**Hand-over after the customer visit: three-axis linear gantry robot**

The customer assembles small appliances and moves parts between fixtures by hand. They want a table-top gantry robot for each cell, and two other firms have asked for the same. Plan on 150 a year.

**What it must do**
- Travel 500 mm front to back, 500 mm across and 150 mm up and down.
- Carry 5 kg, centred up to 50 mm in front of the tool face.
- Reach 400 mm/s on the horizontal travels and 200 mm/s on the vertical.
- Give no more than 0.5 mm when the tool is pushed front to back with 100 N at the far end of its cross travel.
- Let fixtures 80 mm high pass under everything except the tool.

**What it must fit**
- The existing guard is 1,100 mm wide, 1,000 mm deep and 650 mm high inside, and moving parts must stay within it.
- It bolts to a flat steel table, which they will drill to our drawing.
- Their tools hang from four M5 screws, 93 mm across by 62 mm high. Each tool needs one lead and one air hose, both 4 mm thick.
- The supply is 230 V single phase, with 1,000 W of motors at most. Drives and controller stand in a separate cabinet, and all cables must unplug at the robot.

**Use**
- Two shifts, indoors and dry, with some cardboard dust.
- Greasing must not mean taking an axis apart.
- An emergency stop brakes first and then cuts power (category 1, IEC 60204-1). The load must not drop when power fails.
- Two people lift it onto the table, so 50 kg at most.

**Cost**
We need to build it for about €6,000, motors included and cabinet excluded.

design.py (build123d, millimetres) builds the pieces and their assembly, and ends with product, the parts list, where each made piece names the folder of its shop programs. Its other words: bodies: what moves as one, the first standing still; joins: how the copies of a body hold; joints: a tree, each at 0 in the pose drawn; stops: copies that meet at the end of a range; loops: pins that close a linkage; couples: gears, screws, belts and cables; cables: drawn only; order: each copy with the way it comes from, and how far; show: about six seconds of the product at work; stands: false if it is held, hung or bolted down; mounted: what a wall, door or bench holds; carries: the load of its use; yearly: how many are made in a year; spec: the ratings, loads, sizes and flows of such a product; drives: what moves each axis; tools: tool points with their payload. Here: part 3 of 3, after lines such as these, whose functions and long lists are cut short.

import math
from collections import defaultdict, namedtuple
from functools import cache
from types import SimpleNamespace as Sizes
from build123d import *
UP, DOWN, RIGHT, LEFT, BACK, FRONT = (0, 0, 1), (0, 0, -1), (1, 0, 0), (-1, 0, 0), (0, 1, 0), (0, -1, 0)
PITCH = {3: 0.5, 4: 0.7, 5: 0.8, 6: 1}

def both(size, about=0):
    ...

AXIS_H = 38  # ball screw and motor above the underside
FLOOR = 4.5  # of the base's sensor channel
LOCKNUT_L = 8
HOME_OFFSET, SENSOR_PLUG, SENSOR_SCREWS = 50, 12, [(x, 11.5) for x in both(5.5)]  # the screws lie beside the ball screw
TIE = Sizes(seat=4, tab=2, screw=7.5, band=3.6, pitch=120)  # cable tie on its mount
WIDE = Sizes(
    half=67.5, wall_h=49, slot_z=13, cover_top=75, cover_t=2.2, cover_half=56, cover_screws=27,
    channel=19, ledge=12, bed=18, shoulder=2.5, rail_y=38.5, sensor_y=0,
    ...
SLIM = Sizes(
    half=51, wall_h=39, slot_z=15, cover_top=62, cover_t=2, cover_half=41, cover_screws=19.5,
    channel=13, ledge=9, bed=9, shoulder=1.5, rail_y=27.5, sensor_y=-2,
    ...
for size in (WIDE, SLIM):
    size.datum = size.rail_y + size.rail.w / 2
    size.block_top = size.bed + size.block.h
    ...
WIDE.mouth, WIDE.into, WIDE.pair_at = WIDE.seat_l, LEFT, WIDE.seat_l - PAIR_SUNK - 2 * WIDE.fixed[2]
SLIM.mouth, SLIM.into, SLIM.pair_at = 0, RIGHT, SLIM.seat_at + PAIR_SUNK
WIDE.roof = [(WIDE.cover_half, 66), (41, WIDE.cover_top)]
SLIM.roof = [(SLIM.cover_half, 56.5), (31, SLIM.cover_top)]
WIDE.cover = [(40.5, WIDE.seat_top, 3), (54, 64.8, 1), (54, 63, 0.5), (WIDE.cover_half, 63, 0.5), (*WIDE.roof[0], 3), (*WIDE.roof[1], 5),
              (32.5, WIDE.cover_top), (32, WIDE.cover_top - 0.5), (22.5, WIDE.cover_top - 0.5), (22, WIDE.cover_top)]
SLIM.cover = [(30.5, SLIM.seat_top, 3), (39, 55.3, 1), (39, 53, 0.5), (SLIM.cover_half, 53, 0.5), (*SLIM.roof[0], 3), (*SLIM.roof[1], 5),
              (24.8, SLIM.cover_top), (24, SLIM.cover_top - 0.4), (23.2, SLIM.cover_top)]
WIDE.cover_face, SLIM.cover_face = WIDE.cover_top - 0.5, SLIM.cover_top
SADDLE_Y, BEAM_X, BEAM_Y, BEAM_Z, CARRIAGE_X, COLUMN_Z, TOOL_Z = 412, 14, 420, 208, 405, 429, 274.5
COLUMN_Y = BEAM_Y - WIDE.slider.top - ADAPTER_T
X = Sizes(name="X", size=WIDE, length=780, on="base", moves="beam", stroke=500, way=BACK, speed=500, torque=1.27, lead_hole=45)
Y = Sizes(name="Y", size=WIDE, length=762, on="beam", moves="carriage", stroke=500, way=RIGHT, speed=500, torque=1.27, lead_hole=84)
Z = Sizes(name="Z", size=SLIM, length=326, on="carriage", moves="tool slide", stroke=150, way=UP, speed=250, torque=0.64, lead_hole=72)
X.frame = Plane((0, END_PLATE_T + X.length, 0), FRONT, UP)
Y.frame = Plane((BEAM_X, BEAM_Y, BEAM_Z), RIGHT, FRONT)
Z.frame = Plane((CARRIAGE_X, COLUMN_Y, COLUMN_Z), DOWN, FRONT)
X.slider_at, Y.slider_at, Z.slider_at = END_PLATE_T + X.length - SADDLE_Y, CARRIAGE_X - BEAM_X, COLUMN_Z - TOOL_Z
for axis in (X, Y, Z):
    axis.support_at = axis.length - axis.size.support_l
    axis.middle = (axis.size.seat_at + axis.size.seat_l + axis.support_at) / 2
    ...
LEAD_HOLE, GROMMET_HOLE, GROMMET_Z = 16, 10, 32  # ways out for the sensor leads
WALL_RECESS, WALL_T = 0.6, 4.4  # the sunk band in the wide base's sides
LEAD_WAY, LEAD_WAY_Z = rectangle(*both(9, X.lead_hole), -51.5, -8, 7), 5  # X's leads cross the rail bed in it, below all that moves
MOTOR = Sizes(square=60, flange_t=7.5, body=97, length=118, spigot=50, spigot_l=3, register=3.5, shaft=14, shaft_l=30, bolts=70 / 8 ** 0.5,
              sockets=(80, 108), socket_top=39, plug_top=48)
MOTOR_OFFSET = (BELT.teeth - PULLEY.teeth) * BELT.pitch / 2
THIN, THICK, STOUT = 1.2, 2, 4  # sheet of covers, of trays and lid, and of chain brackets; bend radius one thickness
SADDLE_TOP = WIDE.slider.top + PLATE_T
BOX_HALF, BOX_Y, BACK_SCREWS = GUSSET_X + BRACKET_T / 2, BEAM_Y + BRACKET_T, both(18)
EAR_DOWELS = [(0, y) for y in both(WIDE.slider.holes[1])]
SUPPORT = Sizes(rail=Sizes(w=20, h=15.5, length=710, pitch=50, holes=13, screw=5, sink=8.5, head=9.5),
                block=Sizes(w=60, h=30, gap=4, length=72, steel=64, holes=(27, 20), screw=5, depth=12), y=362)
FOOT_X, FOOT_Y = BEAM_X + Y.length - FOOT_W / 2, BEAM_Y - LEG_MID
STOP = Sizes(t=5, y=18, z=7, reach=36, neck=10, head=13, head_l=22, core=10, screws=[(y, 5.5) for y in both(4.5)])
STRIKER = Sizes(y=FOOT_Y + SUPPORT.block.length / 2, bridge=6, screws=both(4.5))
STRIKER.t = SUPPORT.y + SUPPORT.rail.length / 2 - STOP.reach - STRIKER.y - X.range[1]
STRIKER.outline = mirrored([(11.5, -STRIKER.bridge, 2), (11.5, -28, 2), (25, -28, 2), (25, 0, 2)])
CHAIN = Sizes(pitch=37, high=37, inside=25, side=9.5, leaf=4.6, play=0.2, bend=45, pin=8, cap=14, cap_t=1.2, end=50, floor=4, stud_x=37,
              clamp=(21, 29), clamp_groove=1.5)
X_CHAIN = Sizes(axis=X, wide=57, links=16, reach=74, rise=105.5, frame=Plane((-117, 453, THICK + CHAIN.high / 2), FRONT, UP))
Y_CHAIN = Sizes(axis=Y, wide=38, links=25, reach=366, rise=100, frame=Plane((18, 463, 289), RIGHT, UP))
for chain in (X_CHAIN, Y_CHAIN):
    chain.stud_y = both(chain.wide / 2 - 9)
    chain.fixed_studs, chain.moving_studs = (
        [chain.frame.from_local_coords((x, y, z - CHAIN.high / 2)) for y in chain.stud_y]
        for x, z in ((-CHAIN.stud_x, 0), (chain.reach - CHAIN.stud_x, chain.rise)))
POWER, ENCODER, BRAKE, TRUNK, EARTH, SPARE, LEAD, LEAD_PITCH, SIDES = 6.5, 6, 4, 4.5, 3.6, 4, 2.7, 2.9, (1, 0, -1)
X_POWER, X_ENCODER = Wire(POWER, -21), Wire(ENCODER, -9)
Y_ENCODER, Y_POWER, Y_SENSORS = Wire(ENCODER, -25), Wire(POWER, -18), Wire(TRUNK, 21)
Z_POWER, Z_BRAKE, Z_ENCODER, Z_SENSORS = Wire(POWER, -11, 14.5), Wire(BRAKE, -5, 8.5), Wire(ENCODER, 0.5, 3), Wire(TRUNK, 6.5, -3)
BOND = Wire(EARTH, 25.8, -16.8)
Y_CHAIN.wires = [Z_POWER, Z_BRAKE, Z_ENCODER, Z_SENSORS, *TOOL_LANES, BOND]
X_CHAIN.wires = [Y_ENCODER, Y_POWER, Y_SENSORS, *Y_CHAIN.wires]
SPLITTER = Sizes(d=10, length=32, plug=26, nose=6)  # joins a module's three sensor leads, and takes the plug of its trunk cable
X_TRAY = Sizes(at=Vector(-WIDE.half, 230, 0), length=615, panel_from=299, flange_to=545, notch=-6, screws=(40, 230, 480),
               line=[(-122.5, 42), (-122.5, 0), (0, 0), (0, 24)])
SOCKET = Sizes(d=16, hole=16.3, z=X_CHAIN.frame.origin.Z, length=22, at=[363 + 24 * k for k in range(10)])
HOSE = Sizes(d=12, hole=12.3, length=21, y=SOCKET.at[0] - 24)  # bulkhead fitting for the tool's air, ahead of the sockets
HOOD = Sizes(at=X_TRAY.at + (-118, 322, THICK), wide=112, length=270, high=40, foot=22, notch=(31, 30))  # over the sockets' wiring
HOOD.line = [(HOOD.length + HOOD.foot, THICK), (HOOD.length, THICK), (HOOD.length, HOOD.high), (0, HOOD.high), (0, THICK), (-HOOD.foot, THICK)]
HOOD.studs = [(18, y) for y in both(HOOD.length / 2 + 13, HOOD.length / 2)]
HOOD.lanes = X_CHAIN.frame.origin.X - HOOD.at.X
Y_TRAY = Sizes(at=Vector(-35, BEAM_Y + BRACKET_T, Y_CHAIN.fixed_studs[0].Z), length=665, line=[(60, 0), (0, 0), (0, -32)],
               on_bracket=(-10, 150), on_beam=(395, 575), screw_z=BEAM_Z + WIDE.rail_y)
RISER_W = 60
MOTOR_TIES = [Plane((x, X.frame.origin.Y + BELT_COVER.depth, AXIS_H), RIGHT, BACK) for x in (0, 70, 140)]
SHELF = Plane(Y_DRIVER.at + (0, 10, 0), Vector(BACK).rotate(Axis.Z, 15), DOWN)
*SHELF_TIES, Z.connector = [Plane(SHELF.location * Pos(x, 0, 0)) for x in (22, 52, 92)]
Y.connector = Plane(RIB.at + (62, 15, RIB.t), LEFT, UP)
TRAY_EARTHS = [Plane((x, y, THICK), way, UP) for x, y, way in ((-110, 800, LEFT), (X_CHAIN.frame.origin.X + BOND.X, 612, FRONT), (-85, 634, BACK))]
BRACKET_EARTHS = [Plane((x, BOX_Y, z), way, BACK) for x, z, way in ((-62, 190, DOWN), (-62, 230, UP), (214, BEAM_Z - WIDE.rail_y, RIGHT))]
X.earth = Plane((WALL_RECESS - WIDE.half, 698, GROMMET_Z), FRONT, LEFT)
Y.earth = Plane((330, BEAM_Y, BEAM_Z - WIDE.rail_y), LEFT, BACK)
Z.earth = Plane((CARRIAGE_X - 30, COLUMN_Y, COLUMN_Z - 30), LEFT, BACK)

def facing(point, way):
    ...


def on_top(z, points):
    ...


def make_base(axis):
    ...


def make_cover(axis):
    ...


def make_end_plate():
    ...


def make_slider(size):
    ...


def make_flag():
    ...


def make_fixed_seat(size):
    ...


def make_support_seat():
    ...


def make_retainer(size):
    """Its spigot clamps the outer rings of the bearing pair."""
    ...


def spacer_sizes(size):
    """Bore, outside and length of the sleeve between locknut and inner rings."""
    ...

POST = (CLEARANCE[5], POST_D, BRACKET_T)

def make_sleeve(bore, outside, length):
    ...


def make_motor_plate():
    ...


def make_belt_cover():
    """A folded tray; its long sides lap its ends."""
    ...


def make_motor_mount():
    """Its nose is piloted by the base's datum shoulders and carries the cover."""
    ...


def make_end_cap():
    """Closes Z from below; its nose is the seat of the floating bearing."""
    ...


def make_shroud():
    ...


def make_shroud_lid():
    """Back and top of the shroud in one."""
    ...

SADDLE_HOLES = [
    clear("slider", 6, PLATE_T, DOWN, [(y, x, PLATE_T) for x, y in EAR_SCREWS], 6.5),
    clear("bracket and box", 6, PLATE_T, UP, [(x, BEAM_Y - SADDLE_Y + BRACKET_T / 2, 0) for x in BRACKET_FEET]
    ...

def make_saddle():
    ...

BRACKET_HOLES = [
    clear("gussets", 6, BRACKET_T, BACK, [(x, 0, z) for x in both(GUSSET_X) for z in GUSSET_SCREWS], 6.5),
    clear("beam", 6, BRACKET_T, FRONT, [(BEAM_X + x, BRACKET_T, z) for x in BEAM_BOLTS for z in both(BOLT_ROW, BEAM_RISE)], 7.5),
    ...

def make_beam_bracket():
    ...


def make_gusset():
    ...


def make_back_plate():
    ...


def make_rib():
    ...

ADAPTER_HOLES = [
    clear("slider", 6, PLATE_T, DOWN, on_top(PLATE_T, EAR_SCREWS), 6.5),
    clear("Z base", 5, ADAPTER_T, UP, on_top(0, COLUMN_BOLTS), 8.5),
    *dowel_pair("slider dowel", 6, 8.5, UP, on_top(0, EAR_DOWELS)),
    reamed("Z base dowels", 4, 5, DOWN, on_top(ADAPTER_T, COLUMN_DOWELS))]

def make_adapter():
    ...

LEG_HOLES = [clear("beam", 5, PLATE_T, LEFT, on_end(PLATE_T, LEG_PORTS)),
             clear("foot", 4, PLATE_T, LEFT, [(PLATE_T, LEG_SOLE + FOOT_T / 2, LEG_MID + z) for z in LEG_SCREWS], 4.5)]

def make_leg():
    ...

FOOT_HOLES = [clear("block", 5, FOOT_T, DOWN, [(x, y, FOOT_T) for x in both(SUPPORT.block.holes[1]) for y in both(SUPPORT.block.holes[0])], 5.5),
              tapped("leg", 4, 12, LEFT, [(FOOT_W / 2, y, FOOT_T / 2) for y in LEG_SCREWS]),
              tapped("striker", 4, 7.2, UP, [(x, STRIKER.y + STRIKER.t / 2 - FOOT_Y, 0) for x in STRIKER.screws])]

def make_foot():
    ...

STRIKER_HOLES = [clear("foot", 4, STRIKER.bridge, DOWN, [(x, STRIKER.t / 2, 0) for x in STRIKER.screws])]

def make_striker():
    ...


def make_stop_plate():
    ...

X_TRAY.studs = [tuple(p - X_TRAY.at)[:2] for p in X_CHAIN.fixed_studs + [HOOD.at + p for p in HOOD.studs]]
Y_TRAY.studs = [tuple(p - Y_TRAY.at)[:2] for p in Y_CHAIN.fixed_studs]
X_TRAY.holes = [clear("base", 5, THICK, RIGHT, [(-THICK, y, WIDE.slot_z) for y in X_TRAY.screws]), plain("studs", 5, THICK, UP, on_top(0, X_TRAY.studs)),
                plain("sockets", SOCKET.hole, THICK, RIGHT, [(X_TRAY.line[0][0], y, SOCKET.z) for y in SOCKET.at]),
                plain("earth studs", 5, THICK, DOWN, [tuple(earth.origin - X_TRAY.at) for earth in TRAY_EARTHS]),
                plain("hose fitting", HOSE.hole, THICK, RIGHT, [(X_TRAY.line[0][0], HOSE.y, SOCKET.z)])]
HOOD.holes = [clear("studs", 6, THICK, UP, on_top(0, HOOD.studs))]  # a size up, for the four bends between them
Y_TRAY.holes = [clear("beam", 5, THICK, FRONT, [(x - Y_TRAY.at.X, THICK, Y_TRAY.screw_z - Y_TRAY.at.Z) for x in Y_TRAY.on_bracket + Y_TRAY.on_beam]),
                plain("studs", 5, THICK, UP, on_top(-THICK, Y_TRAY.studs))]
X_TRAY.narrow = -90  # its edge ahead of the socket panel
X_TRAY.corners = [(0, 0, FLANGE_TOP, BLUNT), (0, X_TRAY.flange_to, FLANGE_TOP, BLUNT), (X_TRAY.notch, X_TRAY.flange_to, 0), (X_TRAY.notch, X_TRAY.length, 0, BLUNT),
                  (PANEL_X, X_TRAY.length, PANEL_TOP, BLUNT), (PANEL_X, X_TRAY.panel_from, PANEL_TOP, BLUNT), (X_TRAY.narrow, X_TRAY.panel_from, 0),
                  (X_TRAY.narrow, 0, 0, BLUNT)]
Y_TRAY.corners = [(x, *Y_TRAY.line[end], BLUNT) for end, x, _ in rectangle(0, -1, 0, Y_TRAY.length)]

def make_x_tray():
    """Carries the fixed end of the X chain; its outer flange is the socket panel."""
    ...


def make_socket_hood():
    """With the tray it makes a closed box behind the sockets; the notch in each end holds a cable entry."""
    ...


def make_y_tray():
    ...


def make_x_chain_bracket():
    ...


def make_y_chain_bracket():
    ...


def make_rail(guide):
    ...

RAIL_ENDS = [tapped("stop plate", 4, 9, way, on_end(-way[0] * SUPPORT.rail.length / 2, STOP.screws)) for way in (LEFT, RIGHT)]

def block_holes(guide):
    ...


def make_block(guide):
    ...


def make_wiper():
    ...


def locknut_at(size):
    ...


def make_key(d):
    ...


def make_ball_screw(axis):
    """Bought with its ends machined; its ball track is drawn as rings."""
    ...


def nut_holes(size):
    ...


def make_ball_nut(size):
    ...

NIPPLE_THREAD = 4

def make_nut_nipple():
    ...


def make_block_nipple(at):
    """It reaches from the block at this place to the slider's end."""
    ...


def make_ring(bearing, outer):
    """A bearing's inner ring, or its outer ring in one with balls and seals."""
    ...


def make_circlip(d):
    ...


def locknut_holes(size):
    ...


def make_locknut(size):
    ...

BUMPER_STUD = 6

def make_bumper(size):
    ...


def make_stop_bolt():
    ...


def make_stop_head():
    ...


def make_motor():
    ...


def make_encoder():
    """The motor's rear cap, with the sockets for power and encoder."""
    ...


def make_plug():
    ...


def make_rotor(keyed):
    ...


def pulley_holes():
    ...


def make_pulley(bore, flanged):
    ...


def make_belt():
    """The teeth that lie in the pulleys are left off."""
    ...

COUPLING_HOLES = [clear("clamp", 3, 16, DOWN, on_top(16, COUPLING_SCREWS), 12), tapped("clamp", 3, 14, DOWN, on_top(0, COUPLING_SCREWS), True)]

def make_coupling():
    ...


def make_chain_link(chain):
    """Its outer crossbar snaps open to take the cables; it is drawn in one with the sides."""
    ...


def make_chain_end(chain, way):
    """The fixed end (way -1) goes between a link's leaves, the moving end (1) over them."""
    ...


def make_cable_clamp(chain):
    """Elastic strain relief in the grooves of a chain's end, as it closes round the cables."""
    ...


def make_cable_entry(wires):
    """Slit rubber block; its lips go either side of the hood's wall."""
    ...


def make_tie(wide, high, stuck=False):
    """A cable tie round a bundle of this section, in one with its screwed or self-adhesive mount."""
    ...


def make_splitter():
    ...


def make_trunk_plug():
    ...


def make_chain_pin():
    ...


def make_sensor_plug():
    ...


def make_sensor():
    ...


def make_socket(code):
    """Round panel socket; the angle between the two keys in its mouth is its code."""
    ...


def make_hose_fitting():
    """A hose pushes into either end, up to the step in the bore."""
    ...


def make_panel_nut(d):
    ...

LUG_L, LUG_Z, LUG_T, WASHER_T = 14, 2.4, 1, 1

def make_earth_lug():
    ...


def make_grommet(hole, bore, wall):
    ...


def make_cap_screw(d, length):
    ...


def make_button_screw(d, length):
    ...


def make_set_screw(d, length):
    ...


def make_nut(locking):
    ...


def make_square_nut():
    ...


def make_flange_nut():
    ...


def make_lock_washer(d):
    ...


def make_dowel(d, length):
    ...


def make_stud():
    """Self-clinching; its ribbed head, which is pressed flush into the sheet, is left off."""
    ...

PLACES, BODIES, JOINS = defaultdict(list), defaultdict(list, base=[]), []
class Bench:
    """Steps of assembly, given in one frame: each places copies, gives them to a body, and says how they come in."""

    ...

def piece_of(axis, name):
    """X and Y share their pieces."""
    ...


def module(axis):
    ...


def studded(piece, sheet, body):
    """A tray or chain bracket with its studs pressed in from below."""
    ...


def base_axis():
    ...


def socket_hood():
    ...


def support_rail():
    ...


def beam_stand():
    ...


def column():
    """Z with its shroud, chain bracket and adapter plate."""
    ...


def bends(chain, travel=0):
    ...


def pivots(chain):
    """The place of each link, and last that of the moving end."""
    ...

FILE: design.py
def link_name(chain, k):
    return chain.axis.on if k < 0 else chain.axis.moves if k == chain.links else f"{chain.axis.name} chain {k + 1}"


def fit_chain(bench, chain, side):
    name, places = f"{chain.axis.name} chain", pivots(chain)
    links = Bench(name, chain.axis.on, chain.frame)
    links.put(f"{name} fixed end", [Pos()])
    for k, place in enumerate(places):
        links.put(f"{name} link" if k < chain.links else f"{name} moving end", [place], Plane(place).x_dir, CHAIN.pitch + 3, link_name(chain, k))
    for way in (FRONT, BACK):
        spots = [facing(place.position + Vector(way) * (chain.wide / 2 + CHAIN.side), way) for place in places]
        links.bring([pin for k, spot in enumerate(spots) for pin in links.place(f"{name} pin", [spot], link_name(chain, k))], way, 15)
    bench.fit(links, path=[[0, 0, 15], [120 * v for v in side]])
    for studs, end, body in ((chain.fixed_studs, Rot(0, 180, 0), chain.axis.on), (chain.moving_studs, places[-1], chain.axis.moves)):
        bench.push("Lock nut M5", [p + (0, 0, CHAIN.floor) for p in studs], UP, 40, body)
        bench.put(f"{name} cable clamp", [chain.frame.location * end], UP, 35, body)


def gantry():
    bench = Bench("gantry", "beam")
    bench.fit(base_axis())
    bench.fit(support_rail(), UP)
    saddle, ear_dowels = (0, SADDLE_Y, WIDE.slider.top), on_top(WIDE.slider.top - 8, EAR_DOWELS)
    # One dowel only: the finished beam is swung square to X about it, within 2 mrad, and locked by the saddle's four screws.
    bench.press("Dowel 6x16", [(y, SADDLE_Y + x, z) for x, y, z in ear_dowels[:1]], UP, X.slider)
    bench.fit(beam_stand(), UP)
    bench.screw("Cap screw M6x16", SADDLE_HOLES[0], saddle)
    foot = bench.aside("foot with striker")
    foot.put("Foot plate", [Pos(FOOT_X, FOOT_Y, SUPPORT.block.h)])
    foot.put("Striker", [Pos(FOOT_X, STRIKER.y, SUPPORT.block.h)], DOWN)
    foot.push("Button screw M4x12", [(FOOT_X + x, STRIKER.y + y, SUPPORT.block.h - STRIKER.bridge) for x, y, _ in STRIKER_HOLES[0].points], DOWN)
    bench.fit(foot, UP)
    bench.screw("Cap screw M5x16", FOOT_HOLES[0], (FOOT_X, FOOT_Y, SUPPORT.block.h))

    bench.fit(module(Y), FRONT)
    bench.screw("Cap screw M6x16", BRACKET_HOLES[1], (0, BEAM_Y, SADDLE_TOP))
    bench.connect(Y)
    bench.earth([Y.earth])
    bench.push("Tray post", [(x, BEAM_Y, Y_TRAY.screw_z) for x in Y_TRAY.on_beam], BACK)
    bench.fit(studded("Y tray", Y_TRAY, "beam"), BACK)
    for piece, places in (("Cap screw M5x12", Y_TRAY.on_bracket), ("Cap screw M5x25", Y_TRAY.on_beam)):
        bench.bond(piece, 5, [(x, Y_TRAY.at.Y + THICK, Y_TRAY.screw_z) for x in places], BACK)

    bench.frame = Y.frame
    bench.put("Leg", [Pos(Y.length, 0, 0)], RIGHT)
    bench.screw("Cap screw M5x20", LEG_HOLES[0], (Y.length, 0, 0))
    bench.screw("Cap screw M4x16", LEG_HOLES[1], (Y.length, 0, 0))
    bench.press("Dowel 6x16", [(Y.slider_at + x, y, z) for x, y, z in ear_dowels], UP, Y.slider, "carriage")
    bench.fit(column(), UP, 250)
    bench.screw("Cap screw M6x16", ADAPTER_HOLES[0], (Y.slider_at, 0, WIDE.slider.top), "carriage")

    bench.frame = Plane.XY
    for chain, side in ((X_CHAIN, LEFT), (Y_CHAIN, BACK)):
        fit_chain(bench, chain, side)
    for axis in (Y, Z):
        bench.put("Trunk plug", [axis.splitter.location], axis.splitter.x_dir, 15, axis.on)
    bench.fit(socket_hood(), UP, 50)
    bench.push("Flange nut M5", [HOOD.at + p for p in on_top(THICK, HOOD.studs)], UP, 30, "base")
    for axis in (X, Y, Z):
        bench.frame = Plane(axis.motor)
        bench.put(f"{axis.name} plug", [Pos(x, MOTOR.socket_top, 0) for x in MOTOR.sockets], BACK, 15, axis.on)
    return bench.steps


ORDER = gantry()

# ---------------------------------------------------------------- cables

RISER_X = -BOX_HALF - TIE.seat - POWER / 2  # where they climb behind the beam bracket

def lay(body, d, corners):
    """Points and directions along straight runs; a bend's radius is the corner's fourth number, or a little over three diameters."""
    points = [Vector(*tuple(corner)[:3]) for corner in corners]
    ways = [(b - a).normalized() for a, b in zip(points, points[1:])]
    through = [(points[0], ways[0])]
    for corner, point, before, after in zip(corners[1:], points[1:], ways, ways[1:]):
        back = (*corner, 3.2 * d)[3] * math.tan(math.radians(before.get_angle(after)) / 2)
        through += [(point - before * back, before), (point + after * back, after)] if back > 0.5 else [(point, after)]
    return [[body, [round(v, 2) for v in p], [round(v, 3) for v in way]] for p, way in (*through, (points[-1], ways[-1]))]


def in_chain(chain, lane):
    links = [Plane(chain.frame.location * place) for place in pivots(chain)[:-1]]
    return [[link_name(chain, k), list(link.from_local_coords((CHAIN.pitch / 2, lane, 0))), list(link.x_dir)] for k, link in enumerate(links)]


def from_socket(number, x, dy=0, dz=0):
    end = X_TRAY.at + X_TRAY.holes[2].points[number] + (SOCKET.length, dy, dz)
    return [tuple(end), (x, end.Y, end.Z)]


def from_lug(frame, out=8):
    return [tuple(frame.from_local_coords((LUG_L + x, 0, WASHER_T + LUG_Z))) for x in (-3, out)]


def through_x_chain(wire, before, y, after):
    """Through its lane, and out of the moving end as far as y."""
    x, start, low = X_CHAIN.frame.origin + (wire.X, 0, 0)
    high = low + X_CHAIN.rise
    return (lay("base", wire.d, [*before, (x, start + 10, low)]) + in_chain(X_CHAIN, wire.X)
            + lay("beam", wire.d, [(x, start - X_CHAIN.reach + 10, high), (x, y, high), (after[0][0], y, high), *after]))


def through_y_chain(wire, turn, after):
    """Through its lane, and out of the moving end as far as x = turn."""
    start, y, low = Y_CHAIN.frame.origin + (0, wire.Y, 0)
    high = low + Y_CHAIN.rise
    return in_chain(Y_CHAIN, wire.Y) + lay("carriage", wire.d, [(start + Y_CHAIN.reach - 10, y, high), (turn, y, high), *after])


def into_y_chain(wire, x):
    start, y, low = Y_CHAIN.frame.origin + (0, wire.Y, 0)
    return [(x, y, low), (start - 10, y, low)]


def to_beam(wire, socket, corners, pin=0):
    """From a socket through the X chain, and up beside the gusset to the first corner."""
    return through_x_chain(wire, from_socket(socket, X_CHAIN.frame.origin.X + wire.X, pin), corners[0][1], corners)


def to_carriage(wire, socket, turn, corners, pin=0):
    return to_beam(wire, socket, into_y_chain(wire, RISER_X), pin) + through_y_chain(wire, turn, corners)


def to_plug(axis, number, out, aside=0):
    return [tuple(Plane(axis.motor).from_local_coords((MOTOR.sockets[number], MOTOR.plug_top + y, aside))) for y in (out, 0)]


def to_x_motor(wire, socket, y, z, plug):
    """Out of the hood's rear end as far as y, and along the belt cover in its ties."""
    x, tied = X_CHAIN.frame.origin.X + wire.X, MOTOR_TIES[0].origin.Y + TIE.seat + POWER / 2
    return lay("base", wire.d, [*from_socket(socket, x), (x, y, SOCKET.z), (-100, y, SOCKET.z), (-70, y, z), (-25, tied, z), (plug[0][0], tied, z), *plug])


def at_splitter(axis, *places, aside=0):
    return [tuple(axis.splitter.from_local_coords((x, aside, 0))) for x in places]


def to_sensor(axis, number):
    """Into the module and along its channel, past the sensors that stand in the way."""
    y, lane, hole, (first, home, _), at = axis.size.sensor_y, LEAD_PITCH * SIDES[number], axis.lead_hole, axis.sensors, axis.sensors[number]
    lying, low, tied, beside = FLOOR + LEAD_PITCH / 2, FLOOR + 2.5, FLOOR + TIE.seat + LEAD / 2, y - 8.5
    if axis is X:
        x, high = hole - lane / 2, GROMMET_Z + (-0.9 if lane else 1.7)
        outside = from_socket(6, -140, lane)
        corners = [(x, -WIDE.half - 14, high), (x, -52, high), *[(hole - lane, across, tied + LEAD_WAY_Z - FLOOR) for across in (-46, lane)]]
    elif axis is Y:
        outside = at_splitter(Y, -SPLITTER.length / 2, Y.connector.origin.X - BEAM_X - hole, aside=lane)
        corners = [(hole, lane, lane - 20), (hole, lane, tied)]
    else:
        outside = at_splitter(Z, -SPLITTER.length / 2, -20, aside=lane) + [tuple(SHELF.from_local_coords((x, lane, tied - FLOOR))) for x in (60, 16)]
        corners = [(hole, lane, -10), (hole, lane, tied)]
    corners += [(hole + 13, lane, tied), *[
        [],
        [(first - 12, beside, lying + LEAD), (at - 36, beside, lying + LEAD)],
        [(first - 18, beside, lying), (home + 12, beside, lying), (home + 30, axis.size.tie_y, tied), (at - 42, axis.size.tie_y, tied)]][number]]
    return lay(axis.on, LEAD, outside + [tuple(axis.frame.from_local_coords(p)) for p in (*corners, (at - 19, y, low), (at - SENSOR_PLUG, y, low))])


def earth_leads():
    (inlet, to_chain, to_base), (from_chain, onward, to_y) = TRAY_EARTHS, BRACKET_EARTHS
    end = from_lug(from_chain)[::-1]
    return [lay("base", EARTH, [*from_socket(8, -162, 4, -3.5), *from_lug(inlet, 20)[::-1]]),
            lay("base", EARTH, from_lug(to_base) + from_lug(X.earth)[::-1]),
            through_x_chain(BOND, [*from_lug(to_chain), (to_chain.origin.X, HOOD.at.Y + 14, SOCKET.z)], end[0][1], end),
            lay("beam", EARTH, from_lug(to_y, 42) + from_lug(Y.earth, 20)[::-1]),
            lay("beam", EARTH, from_lug(onward) + into_y_chain(BOND, onward.origin.X)) + through_y_chain(BOND, 322, from_lug(Z.earth.offset(STOUT), 20)[::-1])]


def cables():
    motor_z, plug = BEAM_Z + MOTOR_OFFSET, SPLITTER.length / 2 + SPLITTER.plug
    turn, end = at_splitter(Z, plug + 40, plug)  # Z's trunk comes down behind the Y chain
    runs = [
        (POWER, to_x_motor(X_POWER, 8, 866, AXIS_H + POWER / 2, to_plug(X, 0, 22.5))),
        (ENCODER, to_x_motor(X_ENCODER, 7, 856, AXIS_H - POWER / 2, to_plug(X, 1, 30.5))),
        (POWER, to_beam(Y_POWER, 1, [(RISER_X, 485, motor_z), (-20, 485, motor_z), (60, 451.5, motor_z), *to_plug(Y, 0, 21.5)])),
        (ENCODER, to_beam(Y_ENCODER, 0, [(RISER_X, 492, motor_z), (-20, 492, motor_z), (62, 458.5, motor_z), *to_plug(Y, 1, 28.5)])),
        (TRUNK, to_beam(Y_SENSORS, 5, at_splitter(Y, Y.connector.origin.X - RISER_X, plug))),
        (POWER, to_carriage(Z_POWER, 2, 305, [(305, 512, 364), (404, 512, 364, 25), (404, 512, 415, 25), (340, 512, 415), (400, 375, 425),
                                              *to_plug(Z, 0, 40, 3)], -2.5)),
        (BRAKE, to_carriage(Z_BRAKE, 2, 298, [(298, 519, 360), (408, 519, 360, 29), (408, 519, 420, 29), (331, 519, 420), (385, 392, 425), (385, 392, 570),
                                              (438, 388, 570), (442, 382, 542), *to_plug(Z, 0, 14, -4)], 3.5)),
        (ENCODER, to_carriage(Z_ENCODER, 3, 290, [(290, 526, 364), (394, 526, 364, 22), (394, 526, 411, 22), (321, 526, 411), (380, 378, 425),
                                                  *to_plug(Z, 1, 48)])),
        (TRUNK, to_carriage(Z_SENSORS, 4, 316, [(316, 478, 430), (423, turn[1], 430, 33), (423, *turn[1:], 33), turn, end])),
        *[(LEAD, to_sensor(axis, number)) for axis in (X, Y, Z) for number in range(3)],
    ]
    return [*[{"d": d, "finish": "black rubber", "through": through} for d, through in runs],
            *[{"d": EARTH, "finish": "green plastic", "through": through} for through in earth_leads()]]


# ---------------------------------------------------------------- motion

JOINTS, COUPLES, DRIVES, LOOPS = [], [], [], []
for axis in (X, Y, Z):
    along, screw = list(axis.frame.x_dir), f"{axis.name} screw"
    centre = list(axis.frame.from_local_coords((axis.slider_at, 0, AXIS_H)))
    JOINTS += [{"name": axis.name, "type": "slide", "on": axis.on, "moves": axis.moves, "at": centre, "axis": axis.way, "range": axis.range},
               {"name": screw, "type": "hinge", "on": axis.on, "moves": screw, "at": centre, "axis": axis.way}]
    COUPLES.append({"follows": screw, "drive": axis.name, "ratio": -360 / axis.size.screw.lead,
                    "between": [f"{axis.name} ball screw-1", f"{axis.name} ball nut-1"], "unit": True})
    if axis is not Z:
        JOINTS.append({"name": axis.rotor, "type": "hinge", "on": axis.on, "moves": axis.rotor, "at": list(axis.motor.position), "axis": axis.way})
        COUPLES.append({"follows": axis.rotor, "drive": screw, "between": axis.pulleys[::-1], "belt": axis.belt})
    thrust = int(math.tau * axis.torque * 1000 / axis.size.screw.lead * (0.9 if axis is Z else 0.85))  # N, after screw and belt
    DRIVES.append({"joint": axis.name, "by": [f"{axis.name} motor-1", f"{axis.name} rotor-1"], "rated": thrust, "peak": int(2.95 * thrust),
                   "speed": axis.speed, "brake": axis is Z})
for chain in (X_CHAIN, Y_CHAIN):
    pins, across = [list((chain.frame.location * place).position) for place in pivots(chain)], list(-chain.frame.y_dir)
    JOINTS += [{"name": link_name(chain, k), "type": "hinge", "on": link_name(chain, k - 1), "moves": link_name(chain, k), "at": pins[k], "axis": across,
                "range": [-bend, CHAIN.bend - bend], "limp": True} for k, bend in enumerate(bends(chain))]
    LOOPS.append({"between": [link_name(chain, chain.links - 1), chain.axis.moves], "at": pins[-1], "axis": across})


def traverse(start, end, seconds):
    """X and Y move together, in short steps that let the chains roll."""
    count, steps = math.ceil(math.dist(start, end) / 14), []
    for k in range(1, count + 1):
        move = {}
        for chain, a, b in zip((X_CHAIN, Y_CHAIN), start, end):
            move[chain.axis.name] = travel = a + (b - a) * k / count
            move |= {link_name(chain, n): now - drawn for n, (now, drawn) in enumerate(zip(bends(chain, travel), bends(chain)))}
        steps.append({"move": move, "seconds": seconds / count, "steady": True})
    return steps


def stroke_ends(axis):
    return both(axis.stroke / 2, sum(axis.range) / 2)


PICK, PLACE = zip(stroke_ends(X), stroke_ends(Y))
DIP = [{"move": {"Z": end}, "seconds": 0.7} for end in stroke_ends(Z)]
SHOW = [*traverse((0, 0), PICK, 0.9), *DIP, *traverse(PICK, PLACE, 1.6), *DIP, *traverse(PLACE, (0, 0), 0.8), {"move": {"Z": 0}, "seconds": 0.3}]


# ---------------------------------------------------------------- parts list

ALLOY, PROFILE, SOFT_ALLOY, SHEET, BAR = "aluminium 6061-T6", "aluminium 6063-T6", "aluminium 5052-H32", "steel DC01", "free-cutting steel 11SMnPb30"
ANODISED, GREY, ZINC = "anodised aluminium", "#5f6162 paint", "zinc steel"


def made(material, finish, *names):
    return {name: {"folder": name.lower().replace(" ", "_"), "material": material, "finish": finish} for name in names}


def bought(unit, material, finish, grams=None, threads=None):
    return {"bought": unit, "material": material, "finish": finish} | ({"grams": grams} if grams else {}) | ({"threads": threads} if threads else {})


def thread(male, d, pitch, start, end):
    return {"male": male, "d": d, "pitch": pitch, "from": list(start), "to": list(end)}


def female(rows):
    return [thread(False, row.size, PITCH[row.size], p, Vector(p) + Vector(row.way) * row.depth) for row in rows for p in row.points]


def axis_parts(axis):
    size, name, s = axis.size, axis.name, axis.size.screw
    servo = ("AC servo motor 230 V 200 W 0.64 N m 3000 rpm with 24 V brake, 17-bit encoder and plugs" if axis is Z
             else "AC servo motor 230 V 400 W 1.27 N m 3000 rpm with 17-bit encoder and plugs")
    screw = f"ball screw {s.d} x {s.lead} C7 with flanged nut, ends machined for a stroke of {axis.stroke}"
    guide = "linear guide MGN12H, rail 220 with one block" if axis is Z else "linear guide EGH15CA, rail 680 with two blocks"
    pair, single = ("7000", "608") if axis is Z else ("7001", "6000")
    nut = locknut_at(size)
    return {
        f"{name} motor": bought(servo, "aluminium", "aluminium", 1000),
        f"{name} rotor": bought(servo, "steel", "steel", 150),
        f"{name} encoder": bought(servo, "PBT-GF30 V0", "black plastic", 100),
        f"{name} plug": bought(servo, "PBT-GF30 V0", "black plastic", 8),
        f"{name} ball screw": bought(screw, "steel", "steel", threads=[thread(True, s.journal, 1, (nut - 1, 0, 0), (nut + LOCKNUT_L + 3, 0, 0))]),
        f"{name} ball nut": bought(screw, "steel", "steel", threads=female(nut_holes(size))),
        piece_of(axis, "rail"): bought(guide, "steel", "steel"),
        piece_of(axis, "block"): bought(guide, "steel", "steel", 54 if axis is Z else 150, female(block_holes(size))),
        **{piece_of(axis, f"thrust bearing {ring} ring"): bought(f"angular-contact ball bearing {pair}, sealed, matched", "steel", "steel") for ring in ("inner", "outer")},
        **{piece_of(axis, f"floating bearing {ring} ring"): {"bought": f"BEARING {single}"} for ring in ("inner", "outer")},
        piece_of(axis, "locknut"): bought(f"bearing locknut RN{s.journal}, M{s.journal} x 1", "steel", "blackened steel",
                                          threads=[thread(False, s.journal, 1, (0, 0, 0), (0, 0, LOCKNUT_L)), *female(locknut_holes(size))]),
        piece_of(axis, "circlip"): bought(f"circlip DIN 471 for a shaft of {s.tail}", "spring steel", "blackened steel") | {"flexible": True},
        piece_of(axis, "bumper"): bought(f"polyurethane bumper {size.bumper.d} x {size.bumper.h} on an M{size.bumper.stud} steel stud", "TPU", "#7a4a28 plastic",
                                         threads=[thread(True, size.bumper.stud, PITCH[size.bumper.stud], (0, 0, 0), (0, 0, -BUMPER_STUD))]),
    }


def chain_parts(chain):
    unit = f"cable chain {CHAIN.inside} x {chain.wide} R48, {chain.links} links with end brackets and cable clamps"
    return {f"{chain.axis.name} chain {part}": bought(unit, "TPE" if part == "cable clamp" else "PA6-GF30", "#0a7fd0 plastic" if part == "pin" else "black plastic")
            for part in ("link", "fixed end", "moving end", "pin", "cable clamp")}


STANDARDS = {"Cap screw": "ISO4762", "Button screw": "ISO7380", "Set screw": "ISO4026", "Nut": "ISO4032", "Lock nut": "ISO7040", "Dowel": "ISO2338", "Stud": "STUD"}
FASTENERS = {piece: {"bought": f"{STANDARDS[kind]} {size}", "finish": "nickel"}
             for piece in PLACES for kind, _, size in [piece.rpartition(" ")] if kind in STANDARDS}
SUPPORT_GUIDE = "linear guide, rail 20 x 15.5 x 710 with tapped ends, and one block 60 wide"
PHOTO_SENSOR = "slotted photo sensor 24 V 15 mA, PNP, normally closed, with a latching three-pole plug"
SENSOR_SPLITTER = "moulded three-way sensor splitter with a keyed M8 plug, 5 poles, 30 V 3 A"
STOP_BOLT = "stop bolt M5, class 8.8, with a polyurethane head"


def copies(piece, shape):
    return [place * shape for place in PLACES[piece]]


if __name__ == "__main__":
    assembly = Compound(children=[
        *copies("X base", make_base(X)),  # X base
        *copies("Sensor", make_sensor()),  # Sensor
        *copies("Sensor plug", make_sensor_plug()),  # Sensor plug
        *copies("Rail", make_rail(WIDE)),  # Rail
        *copies("Block", make_block(WIDE)),  # Block
        *copies("Long block nipple", make_block_nipple(WIDE.block.at[0])),  # Long block nipple
        *copies("Block nipple", make_block_nipple(WIDE.block.at[1])),  # Block nipple
        *copies("Nut nipple", make_nut_nipple()),  # Nut nipple
        *copies("X ball screw", make_ball_screw(X)),  # X ball screw
        *copies("X ball nut", make_ball_nut(WIDE)),  # X ball nut
        *copies("Slider", make_slider(WIDE)),  # Slider
        *copies("Flag", make_flag()),  # Flag
        *copies("Fixed seat", make_fixed_seat(WIDE)),  # Fixed seat
        *copies("Thrust bearing outer ring", make_ring(WIDE.fixed, outer=True)),  # Thrust bearing outer ring
        *copies("Thrust bearing inner ring", make_ring(WIDE.fixed, outer=False)),  # Thrust bearing inner ring
        *copies("Retainer", make_retainer(WIDE)),  # Retainer
        *copies("Bumper", make_bumper(WIDE)),  # Bumper
        *copies("Spacer", make_sleeve(*spacer_sizes(WIDE))),  # Spacer
        *copies("Locknut", make_locknut(WIDE)),  # Locknut
        *copies("Floating bearing outer ring", make_ring(WIDE.floating, outer=True)),  # Floating bearing outer ring
        *copies("Floating bearing inner ring", make_ring(WIDE.floating, outer=False)),  # Floating bearing inner ring
        *copies("Circlip", make_circlip(WIDE.screw.tail)),  # Circlip
        *copies("Support seat", make_support_seat()),  # Support seat
        *copies("Motor plate", make_motor_plate()),  # Motor plate
        *copies("X motor", make_motor()),  # X motor
        *copies("X rotor", make_rotor(keyed=True)),  # X rotor
        *copies("X encoder", make_encoder()),  # X encoder
        *copies("Screw key", make_key(WIDE.screw.drive)),  # Screw key
        *copies("Screw pulley", make_pulley(WIDE.screw.drive, flanged=False)),  # Screw pulley
        *copies("Motor key", make_key(MOTOR.shaft)),  # Motor key
        *copies("Motor pulley", make_pulley(MOTOR.shaft, flanged=True)),  # Motor pulley
        *copies("Belt", make_belt()),  # Belt
        *copies("Belt cover", make_belt_cover()),  # Belt cover
        *copies("X cover", make_cover(X)),  # X cover
        *copies("X end plate", make_end_plate()),  # X end plate
        *copies("Wall grommet", make_grommet(GROMMET_HOLE, bore=7.2, wall=WALL_T)),  # Wall grommet
        *copies("Floor grommet", make_grommet(LEAD_HOLE, bore=12, wall=FLOOR)),  # Floor grommet
        *copies("X tray", make_x_tray()),  # X tray
        *copies("Signal socket", make_socket(code=90)),  # Signal socket
        *copies("Sensor socket", make_socket(code=120)),  # Sensor socket
        *copies("Tool socket", make_socket(code=60)),  # Tool socket
        *copies("Socket nut", make_panel_nut(SOCKET.d)),  # Socket nut
        *copies("Hose fitting", make_hose_fitting()),  # Hose fitting
        *copies("Hose nut", make_panel_nut(HOSE.d)),  # Hose nut
        *copies("Power socket", make_socket(code=150)),  # Power socket
        *copies("Socket hood", make_socket_hood()),  # Socket hood
        *copies("Chain cable entry", make_cable_entry(X_CHAIN.wires)),  # Chain cable entry
        *copies("Motor cable entry", make_cable_entry([X_POWER, X_ENCODER])),  # Motor cable entry
        *copies("Lead tie", make_tie(LEAD, LEAD)),  # Lead tie
        *copies("Harness tie", make_tie(2 * LEAD_PITCH + LEAD, LEAD)),  # Harness tie
        *copies("Riser tie", make_tie(RISER_W, POWER)),  # Riser tie
        *copies("Motor cable tie", make_tie(2 * POWER, POWER, stuck=True)),  # Motor cable tie
        *copies("Connector tie", make_tie(SPLITTER.d, SPLITTER.d)),  # Connector tie
        *copies("Sensor splitter", make_splitter()),  # Sensor splitter
        *copies("Trunk plug", make_trunk_plug()),  # Trunk plug
        *copies("Earth stud", make_stud()),  # Earth stud
        *copies("Toothed lock washer", make_lock_washer(5)),  # Toothed lock washer
        *copies("Toothed lock washer M4", make_lock_washer(4)),  # Toothed lock washer M4
        *copies("Earth lug", make_earth_lug()),  # Earth lug
        *copies("Support rail", make_rail(SUPPORT)),  # Support rail
        *copies("Support block", make_block(SUPPORT)),  # Support block
        *copies("Support wiper", make_wiper()),  # Support wiper
        *copies("Wiper screw", make_button_screw(3, 6)),  # Wiper screw
        *copies("Stop plate", make_stop_plate()),  # Stop plate
        *copies("Stop bolt", make_stop_bolt()),  # Stop bolt
        *copies("Stop head", make_stop_head()),  # Stop head
        *copies("Beam bracket", make_beam_bracket()),  # Beam bracket
        *copies("Gusset", make_gusset()),  # Gusset
        *copies("Back plate", make_back_plate()),  # Back plate
        *copies("Beam rib", make_rib()),  # Beam rib
        *copies("Saddle", make_saddle()),  # Saddle
        *copies("X chain bracket", make_x_chain_bracket()),  # X chain bracket
        *copies("Foot plate", make_foot()),  # Foot plate
        *copies("Striker", make_striker()),  # Striker
        *copies("Y base", make_base(Y)),  # Y base
        *copies("Y ball screw", make_ball_screw(Y)),  # Y ball screw
        *copies("Y ball nut", make_ball_nut(WIDE)),  # Y ball nut
        *copies("Y motor", make_motor()),  # Y motor
        *copies("Y rotor", make_rotor(keyed=True)),  # Y rotor
        *copies("Y encoder", make_encoder()),  # Y encoder
        *copies("Y cover", make_cover(Y)),  # Y cover
        *copies("Tray post", make_sleeve(*POST)),  # Tray post
        *copies("Y tray", make_y_tray()),  # Y tray
        *copies("Leg", make_leg()),  # Leg
        *copies("Z base", make_base(Z)),  # Z base
        *copies("Z rail", make_rail(SLIM)),  # Z rail
        *copies("Z block", make_block(SLIM)),  # Z block
        *copies("Z ball screw", make_ball_screw(Z)),  # Z ball screw
        *copies("Z ball nut", make_ball_nut(SLIM)),  # Z ball nut
        *copies("Z slider", make_slider(SLIM)),  # Z slider
        *copies("Z fixed seat", make_fixed_seat(SLIM)),  # Z fixed seat
        *copies("Z thrust bearing outer ring", make_ring(SLIM.fixed, outer=True)),  # Z thrust bearing outer ring
        *copies("Z thrust bearing inner ring", make_ring(SLIM.fixed, outer=False)),  # Z thrust bearing inner ring
        *copies("Z retainer", make_retainer(SLIM)),  # Z retainer
        *copies("Z bumper", make_bumper(SLIM)),  # Z bumper
        *copies("Z spacer", make_sleeve(*spacer_sizes(SLIM))),  # Z spacer
        *copies("Z locknut", make_locknut(SLIM)),  # Z locknut
        *copies("Z floating bearing outer ring", make_ring(SLIM.floating, outer=True)),  # Z floating bearing outer ring
        *copies("Z floating bearing inner ring", make_ring(SLIM.floating, outer=False)),  # Z floating bearing inner ring
        *copies("Z circlip", make_circlip(SLIM.screw.tail)),  # Z circlip
        *copies("Z end cap", make_end_cap()),  # Z end cap
        *copies("Z motor mount", make_motor_mount()),  # Z motor mount
        *copies("Z motor", make_motor()),  # Z motor
        *copies("Z rotor", make_rotor(keyed=False)),  # Z rotor
        *copies("Z encoder", make_encoder()),  # Z encoder
        *copies("Coupling", make_coupling()),  # Coupling
        *copies("Z cover", make_cover(Z)),  # Z cover
        *copies("Z shroud lid", make_shroud_lid()),  # Z shroud lid
        *copies("Z shroud", make_shroud()),  # Z shroud
        *copies("Adapter plate", make_adapter()),  # Adapter plate
        *copies("Y chain bracket", make_y_chain_bracket()),  # Y chain bracket
        *copies("X chain fixed end", make_chain_end(X_CHAIN, -1)),  # X chain fixed end
        *copies("X chain link", make_chain_link(X_CHAIN)),  # X chain link
        *copies("X chain moving end", make_chain_end(X_CHAIN, 1)),  # X chain moving end
        *copies("X chain pin", make_chain_pin()),  # X chain pin
        *copies("X chain cable clamp", make_cable_clamp(X_CHAIN)),  # X chain cable clamp
        *copies("Y chain fixed end", make_chain_end(Y_CHAIN, -1)),  # Y chain fixed end
        *copies("Y chain link", make_chain_link(Y_CHAIN)),  # Y chain link
        *copies("Y chain moving end", make_chain_end(Y_CHAIN, 1)),  # Y chain moving end
        *copies("Y chain pin", make_chain_pin()),  # Y chain pin
        *copies("Y chain cable clamp", make_cable_clamp(Y_CHAIN)),  # Y chain cable clamp
        *copies("X plug", make_plug()),  # X plug
        *copies("Y plug", make_plug()),  # Y plug
        *copies("Z plug", make_plug()),  # Z plug
        *copies("Button screw M3x6", make_button_screw(3, 6)),  # Button screw M3x6
        *copies("Button screw M3x8", make_button_screw(3, 8)),  # Button screw M3x8
        *copies("Button screw M4x10", make_button_screw(4, 10)),  # Button screw M4x10
        *copies("Button screw M4x12", make_button_screw(4, 12)),  # Button screw M4x12
        *copies("Button screw M5x8", make_button_screw(5, 8)),  # Button screw M5x8
        *copies("Button screw M5x20", make_button_screw(5, 20)),  # Button screw M5x20
        *copies("Cap screw M3x10", make_cap_screw(3, 10)),  # Cap screw M3x10
        *copies("Cap screw M3x16", make_cap_screw(3, 16)),  # Cap screw M3x16
        *copies("Cap screw M3x25", make_cap_screw(3, 25)),  # Cap screw M3x25
        *copies("Cap screw M4x16", make_cap_screw(4, 16)),  # Cap screw M4x16
        *copies("Cap screw M4x20", make_cap_screw(4, 20)),  # Cap screw M4x20
        *copies("Cap screw M4x35", make_cap_screw(4, 35)),  # Cap screw M4x35
        *copies("Cap screw M5x12", make_cap_screw(5, 12)),  # Cap screw M5x12
        *copies("Cap screw M5x16", make_cap_screw(5, 16)),  # Cap screw M5x16
        *copies("Cap screw M5x20", make_cap_screw(5, 20)),  # Cap screw M5x20
        *copies("Cap screw M5x25", make_cap_screw(5, 25)),  # Cap screw M5x25
        *copies("Cap screw M5x50", make_cap_screw(5, 50)),  # Cap screw M5x50
        *copies("Cap screw M6x16", make_cap_screw(6, 16)),  # Cap screw M6x16
        *copies("Cap screw M6x20", make_cap_screw(6, 20)),  # Cap screw M6x20
        *copies("Dowel 4x10", make_dowel(4, 10)),  # Dowel 4x10
        *copies("Dowel 6x14", make_dowel(6, 14)),  # Dowel 6x14
        *copies("Dowel 6x16", make_dowel(6, 16)),  # Dowel 6x16
        *copies("Nut M5", make_nut(locking=False)),  # Nut M5
        *copies("Lock nut M5", make_nut(locking=True)),  # Lock nut M5
        *copies("Set screw M3x3", make_set_screw(3, 3)),  # Set screw M3x3
        *copies("Set screw M4x5", make_set_screw(4, 5)),  # Set screw M4x5
        *copies("Slot nut M5", make_square_nut()),  # Slot nut M5
        *copies("Stud M5x15", make_stud()),  # Stud M5x15
        *copies("Flange nut M5", make_flange_nut()),  # Flange nut M5
    ])

product = {
    "name": "Three-axis ball-screw gantry robot",
    "yearly": 150,
    "pieces": {
        **made(PROFILE, ANODISED, "X base", "Y base", "Z base", "X cover", "Y cover", "Z cover"),
        **made(ALLOY, ANODISED, "Slider", "Z slider", "Motor plate", "X end plate", "Z motor mount", "Z end cap", "Saddle", "Beam bracket", "Gusset",
               "Back plate", "Beam rib", "Adapter plate", "Leg", "Foot plate", "Striker", "Stop plate", "Tray post"),
        **made(ALLOY, "black anodised aluminium", "Fixed seat", "Z fixed seat", "Support seat", "Retainer", "Z retainer"),
        **made(BAR, "blackened steel", "Spacer", "Z spacer"),
        **made(SHEET, GREY, "Belt cover", "Z shroud"),
        **made("mild steel S235", GREY, "Z shroud lid"),
        **made(SHEET, ZINC, "Flag"),
        **made(SOFT_ALLOY, ANODISED, "Y tray", "X chain bracket", "Y chain bracket"),
        **made(SOFT_ALLOY, "aluminium", "X tray", "Socket hood"),
        **axis_parts(X), **axis_parts(Y), **axis_parts(Z), **chain_parts(X_CHAIN), **chain_parts(Y_CHAIN), **FASTENERS,
        "Screw pulley": bought("timing pulley HTD 3M, 30 teeth, no flanges, bore 10 with keyway", "aluminium", "aluminium", threads=female(pulley_holes())),
        "Motor pulley": bought("timing pulley HTD 3M, 30 teeth, two flanges, bore 14 with keyway", "aluminium", "aluminium", threads=female(pulley_holes())),
        "Screw key": bought("parallel key DIN 6885 A 3 x 3 x 14", "steel", "steel"),
        "Motor key": bought("parallel key DIN 6885 A 5 x 5 x 14", "steel", "steel"),
        "Belt": bought("timing belt HTD 315-3M-15", "rubber CR", "black rubber"),
        "Coupling": bought("flexible beam coupling 32 x 35 with clamp hubs, bores 14 and 8", "aluminium", "aluminium", threads=female(COUPLING_HOLES[1:])),
        "Support rail": bought(SUPPORT_GUIDE, "steel", "chrome", threads=female(RAIL_ENDS)),
        "Support block": bought(SUPPORT_GUIDE, "steel", "nickel", 480, female(block_holes(SUPPORT))),
        "Support wiper": bought(SUPPORT_GUIDE, "acetal (POM)", "black plastic"),
        "Wiper screw": {"bought": "ISO7380 M3x6", "finish": "blackened steel"},
        "Stop bolt": bought(STOP_BOLT, "steel", ZINC, threads=[thread(True, 5, PITCH[5], (0, 0, STOP.neck), (0, 0, -STOP.t))]),
        "Stop head": bought(STOP_BOLT, "TPU", "#f07a3a plastic"),
        "Slot nut M5": bought("square nut DIN 557 M5", "steel", ZINC, threads=[thread(False, 5, PITCH[5], (0, 0, 0), (0, 0, 4))]),
        "Flange nut M5": bought("serrated flange nut DIN 6923 M5", "steel", ZINC, threads=[thread(False, 5, PITCH[5], (0, 0, 0), (0, 0, 5))]),
        "Sensor": bought(PHOTO_SENSOR, "PBT-GF30", "black plastic", 3),
        "Sensor plug": bought(PHOTO_SENSOR, "PA6", "white plastic"),
        "Wall grommet": bought(f"snap-in grommet for a hole of {GROMMET_HOLE}", "rubber NBR", "black rubber"),
        "Floor grommet": bought(f"snap-in grommet for a hole of {LEAD_HOLE}", "rubber NBR", "black rubber"),
        "Power socket": bought("panel connector M16, 6 poles and earth, 250 V 10 A", "zinc", "nickel", 22, [thread(True, SOCKET.d, 1, (0, 0, 0), (0, 0, 8))]),
        "Signal socket": bought("panel connector M16, 12 poles, shielded, 60 V 3 A", "zinc", "nickel", 22, [thread(True, SOCKET.d, 1, (0, 0, 0), (0, 0, 8))]),
        "Sensor socket": bought("panel connector M16, 5 poles, 60 V 3 A", "zinc", "nickel", 22, [thread(True, SOCKET.d, 1, (0, 0, 0), (0, 0, 8))]),
        "Tool socket": bought("panel connector M16, 8 poles, 60 V 3 A", "zinc", "nickel", 22, [thread(True, SOCKET.d, 1, (0, 0, 0), (0, 0, 8))]),
        "Hose fitting": bought("bulkhead push-in fitting M12 x 1 for a 4 mm hose", "brass", "nickel", threads=[thread(True, HOSE.d, 1, (0, 0, 0), (0, 0, 8))]),
        "Hose nut": bought("panel nut M12 x 1", "brass", "nickel", threads=[thread(False, HOSE.d, 1, (0, 0, 0), (0, 0, 3))]),
        "Sensor splitter": bought(SENSOR_SPLITTER, "PA6", "black plastic"),
        "Trunk plug": bought(SENSOR_SPLITTER, "PA6", "black plastic"),
        "Chain cable entry": bought("slit cable entry grommet 62 x 30, ten ways", "rubber NBR", "black rubber"),
        "Motor cable entry": bought("slit cable entry grommet 62 x 30, two ways", "rubber NBR", "black rubber"),
        **{f"{name} tie": bought(f"cable tie {TIE.band} x {length} with {mount} mount", "PA6", "black plastic") for name, length, mount in (
            ("Lead", 100, "M3 screw"), ("Harness", 120, "M3 screw"), ("Connector", 140, "M3 screw"), ("Riser", 200, "M3 screw"), ("Motor cable", 140, "self-adhesive"))},
        **{name: bought(f"grease nipple M{d}, {form}", "brass", "brass", threads=[thread(True, d, PITCH[d], (0, 0, 0), (0, 0, -NIPPLE_THREAD))])
           for name, d, form in (("Nut nipple", 6, "90 degrees"), ("Block nipple", 4, "straight"), ("Long block nipple", 4, "straight, extended"))},
        "Toothed lock washer M4": bought("toothed lock washer DIN 6797 A 4.3", "spring steel", ZINC),
        "Earth stud": FASTENERS["Stud M5x15"],
        "Toothed lock washer": bought("toothed lock washer DIN 6797 A 5.3", "spring steel", ZINC),
        "Earth lug": bought("ring lug DIN 46234 for M5 and 2.5 mm2", "copper", "nickel"),
        "Socket nut": bought("panel nut M16 x 1", "brass", "nickel", threads=[thread(False, SOCKET.d, 1, (0, 0, 0), (0, 0, 3))]),
    },
    "bodies": BODIES,
    "joins": JOINS,  # under "press", the studs are self-clinching and the dowels a light drive fit, m6 in H7
    "joints": JOINTS,
    "stops": [{"joint": axis.name, "at": at, "between": [axis.slider, bumper]} for axis in (X, Y, Z)
              for at, bumper in zip(axis.range[::round(axis.frame.x_dir.dot(Vector(axis.way)))], axis.bumpers)],
    "loops": LOOPS,
    "couples": COUPLES,  # Z's rotor and coupling turn as one body with its screw
    "drives": DRIVES,
    "tools": [{"on": Z.slider, "at": [CARRIAGE_X, COLUMN_Y - SLIM.slider.top, TOOL_Z], "payload_kg": 5}],
    # The controller stands in a cabinet of its own, and its cables plug into sockets 1 to 9 of the X tray, counted from the front.
    # Socket 10, and the hose fitting ahead of socket 1, are for the lead and the air hose of the user's tool.
    # Rails: motor phases, 230 V from three servo drives, 2.8 A rated and 8.4 A peak for X and Y, 1.6 A and 4.8 A for Z;
    #        24 V 0.3 A for the brake and 24 V 0.14 A for the sensors, from the cabinet's supply; 5 V 0.15 A for each encoder, from its drive.
    # X motor: X drive, socket 9, 4 x 0.75 mm2 with earth.     X encoder: X drive, socket 8, three shielded pairs.
    # Y motor: Y drive, socket 2, the same, by the X chain.    Y encoder: Y drive, socket 1, by the X chain.
    # Z motor: Z drive, socket 3, the same, by both chains.    Z encoder: Z drive, socket 4, by both chains.
    # Z brake: the Z drive's brake relay, socket 3, 2 x 0.5 mm2, by both chains; it holds without current.
    # Sensors: two limits and home on each axis, to nine inputs of the controller. X's three leads end at socket 7; those of Y and Z end in a
    #          splitter on their module, from which a plugged trunk of 5 x 0.25 mm2 runs to socket 6 (Y) and 5 (Z).
    #          Power, encoder, sensor and tool sockets differ in poles and keys.
    # Earth: 2.5 mm2 from socket 9 to a stud on the bare tray; from two more studs to the X base and, by the X chain, to the beam bracket; from there
    #        to the Y base and, by the Y chain, to the Y chain bracket and Z base. Toothed washers lie under every lug and under the screws of
    #        the Y tray and X chain bracket; threads and dowel holes are masked from the anodising. Each motor has its own earth core.
    # The cabinet has the 10 A breaker, the residual-current trip, the 1 A fuse for 24 V, and in each drive the overload trip of its motor.
    # Stop: button and guard work a two-channel relay, stop category 1 of IEC 60204-1. The drives brake at rated torque, as they do at a limit:
    #       from full speed X stands in 13 mm, Y in 10 and Z in 3.5. After 0.1 s the Z brake drops, and after 0.2 s the torque is cut.
    #       If a drive or the supply fails, its normally closed dynamic-brake relay shorts the motor's phases.
    "cables": cables(),
    # Screws are class 10.9 and go in with medium thread-locker. The cables are laid in before their clamps; they have no step
    # A ball nut's flange screws stay finger-tight until slider and seats are down; they are tightened with the slider run to the fixed seat.
    # Greasing: every nipple points out of a slider's end, under the cover. X's cover slides out forward once the end plate is off, and Z's lifts off;
    # Y's, with the carriage at the leg, is raised 13 at the motor end and drawn out over the belt housing.
    "order": ORDER,
    "show": SHOW,
    "carries": [{"on": [Z.slider], "newtons": 50}],
    "stands": False,
    "mounted": ["X base-1", "Support rail-1"],  # by the user's M6 and M5 bolts, inside a guard: the robot has none of its own
    "spec": {"grams": 37000, "volts": 230, "watts": 1000},
}
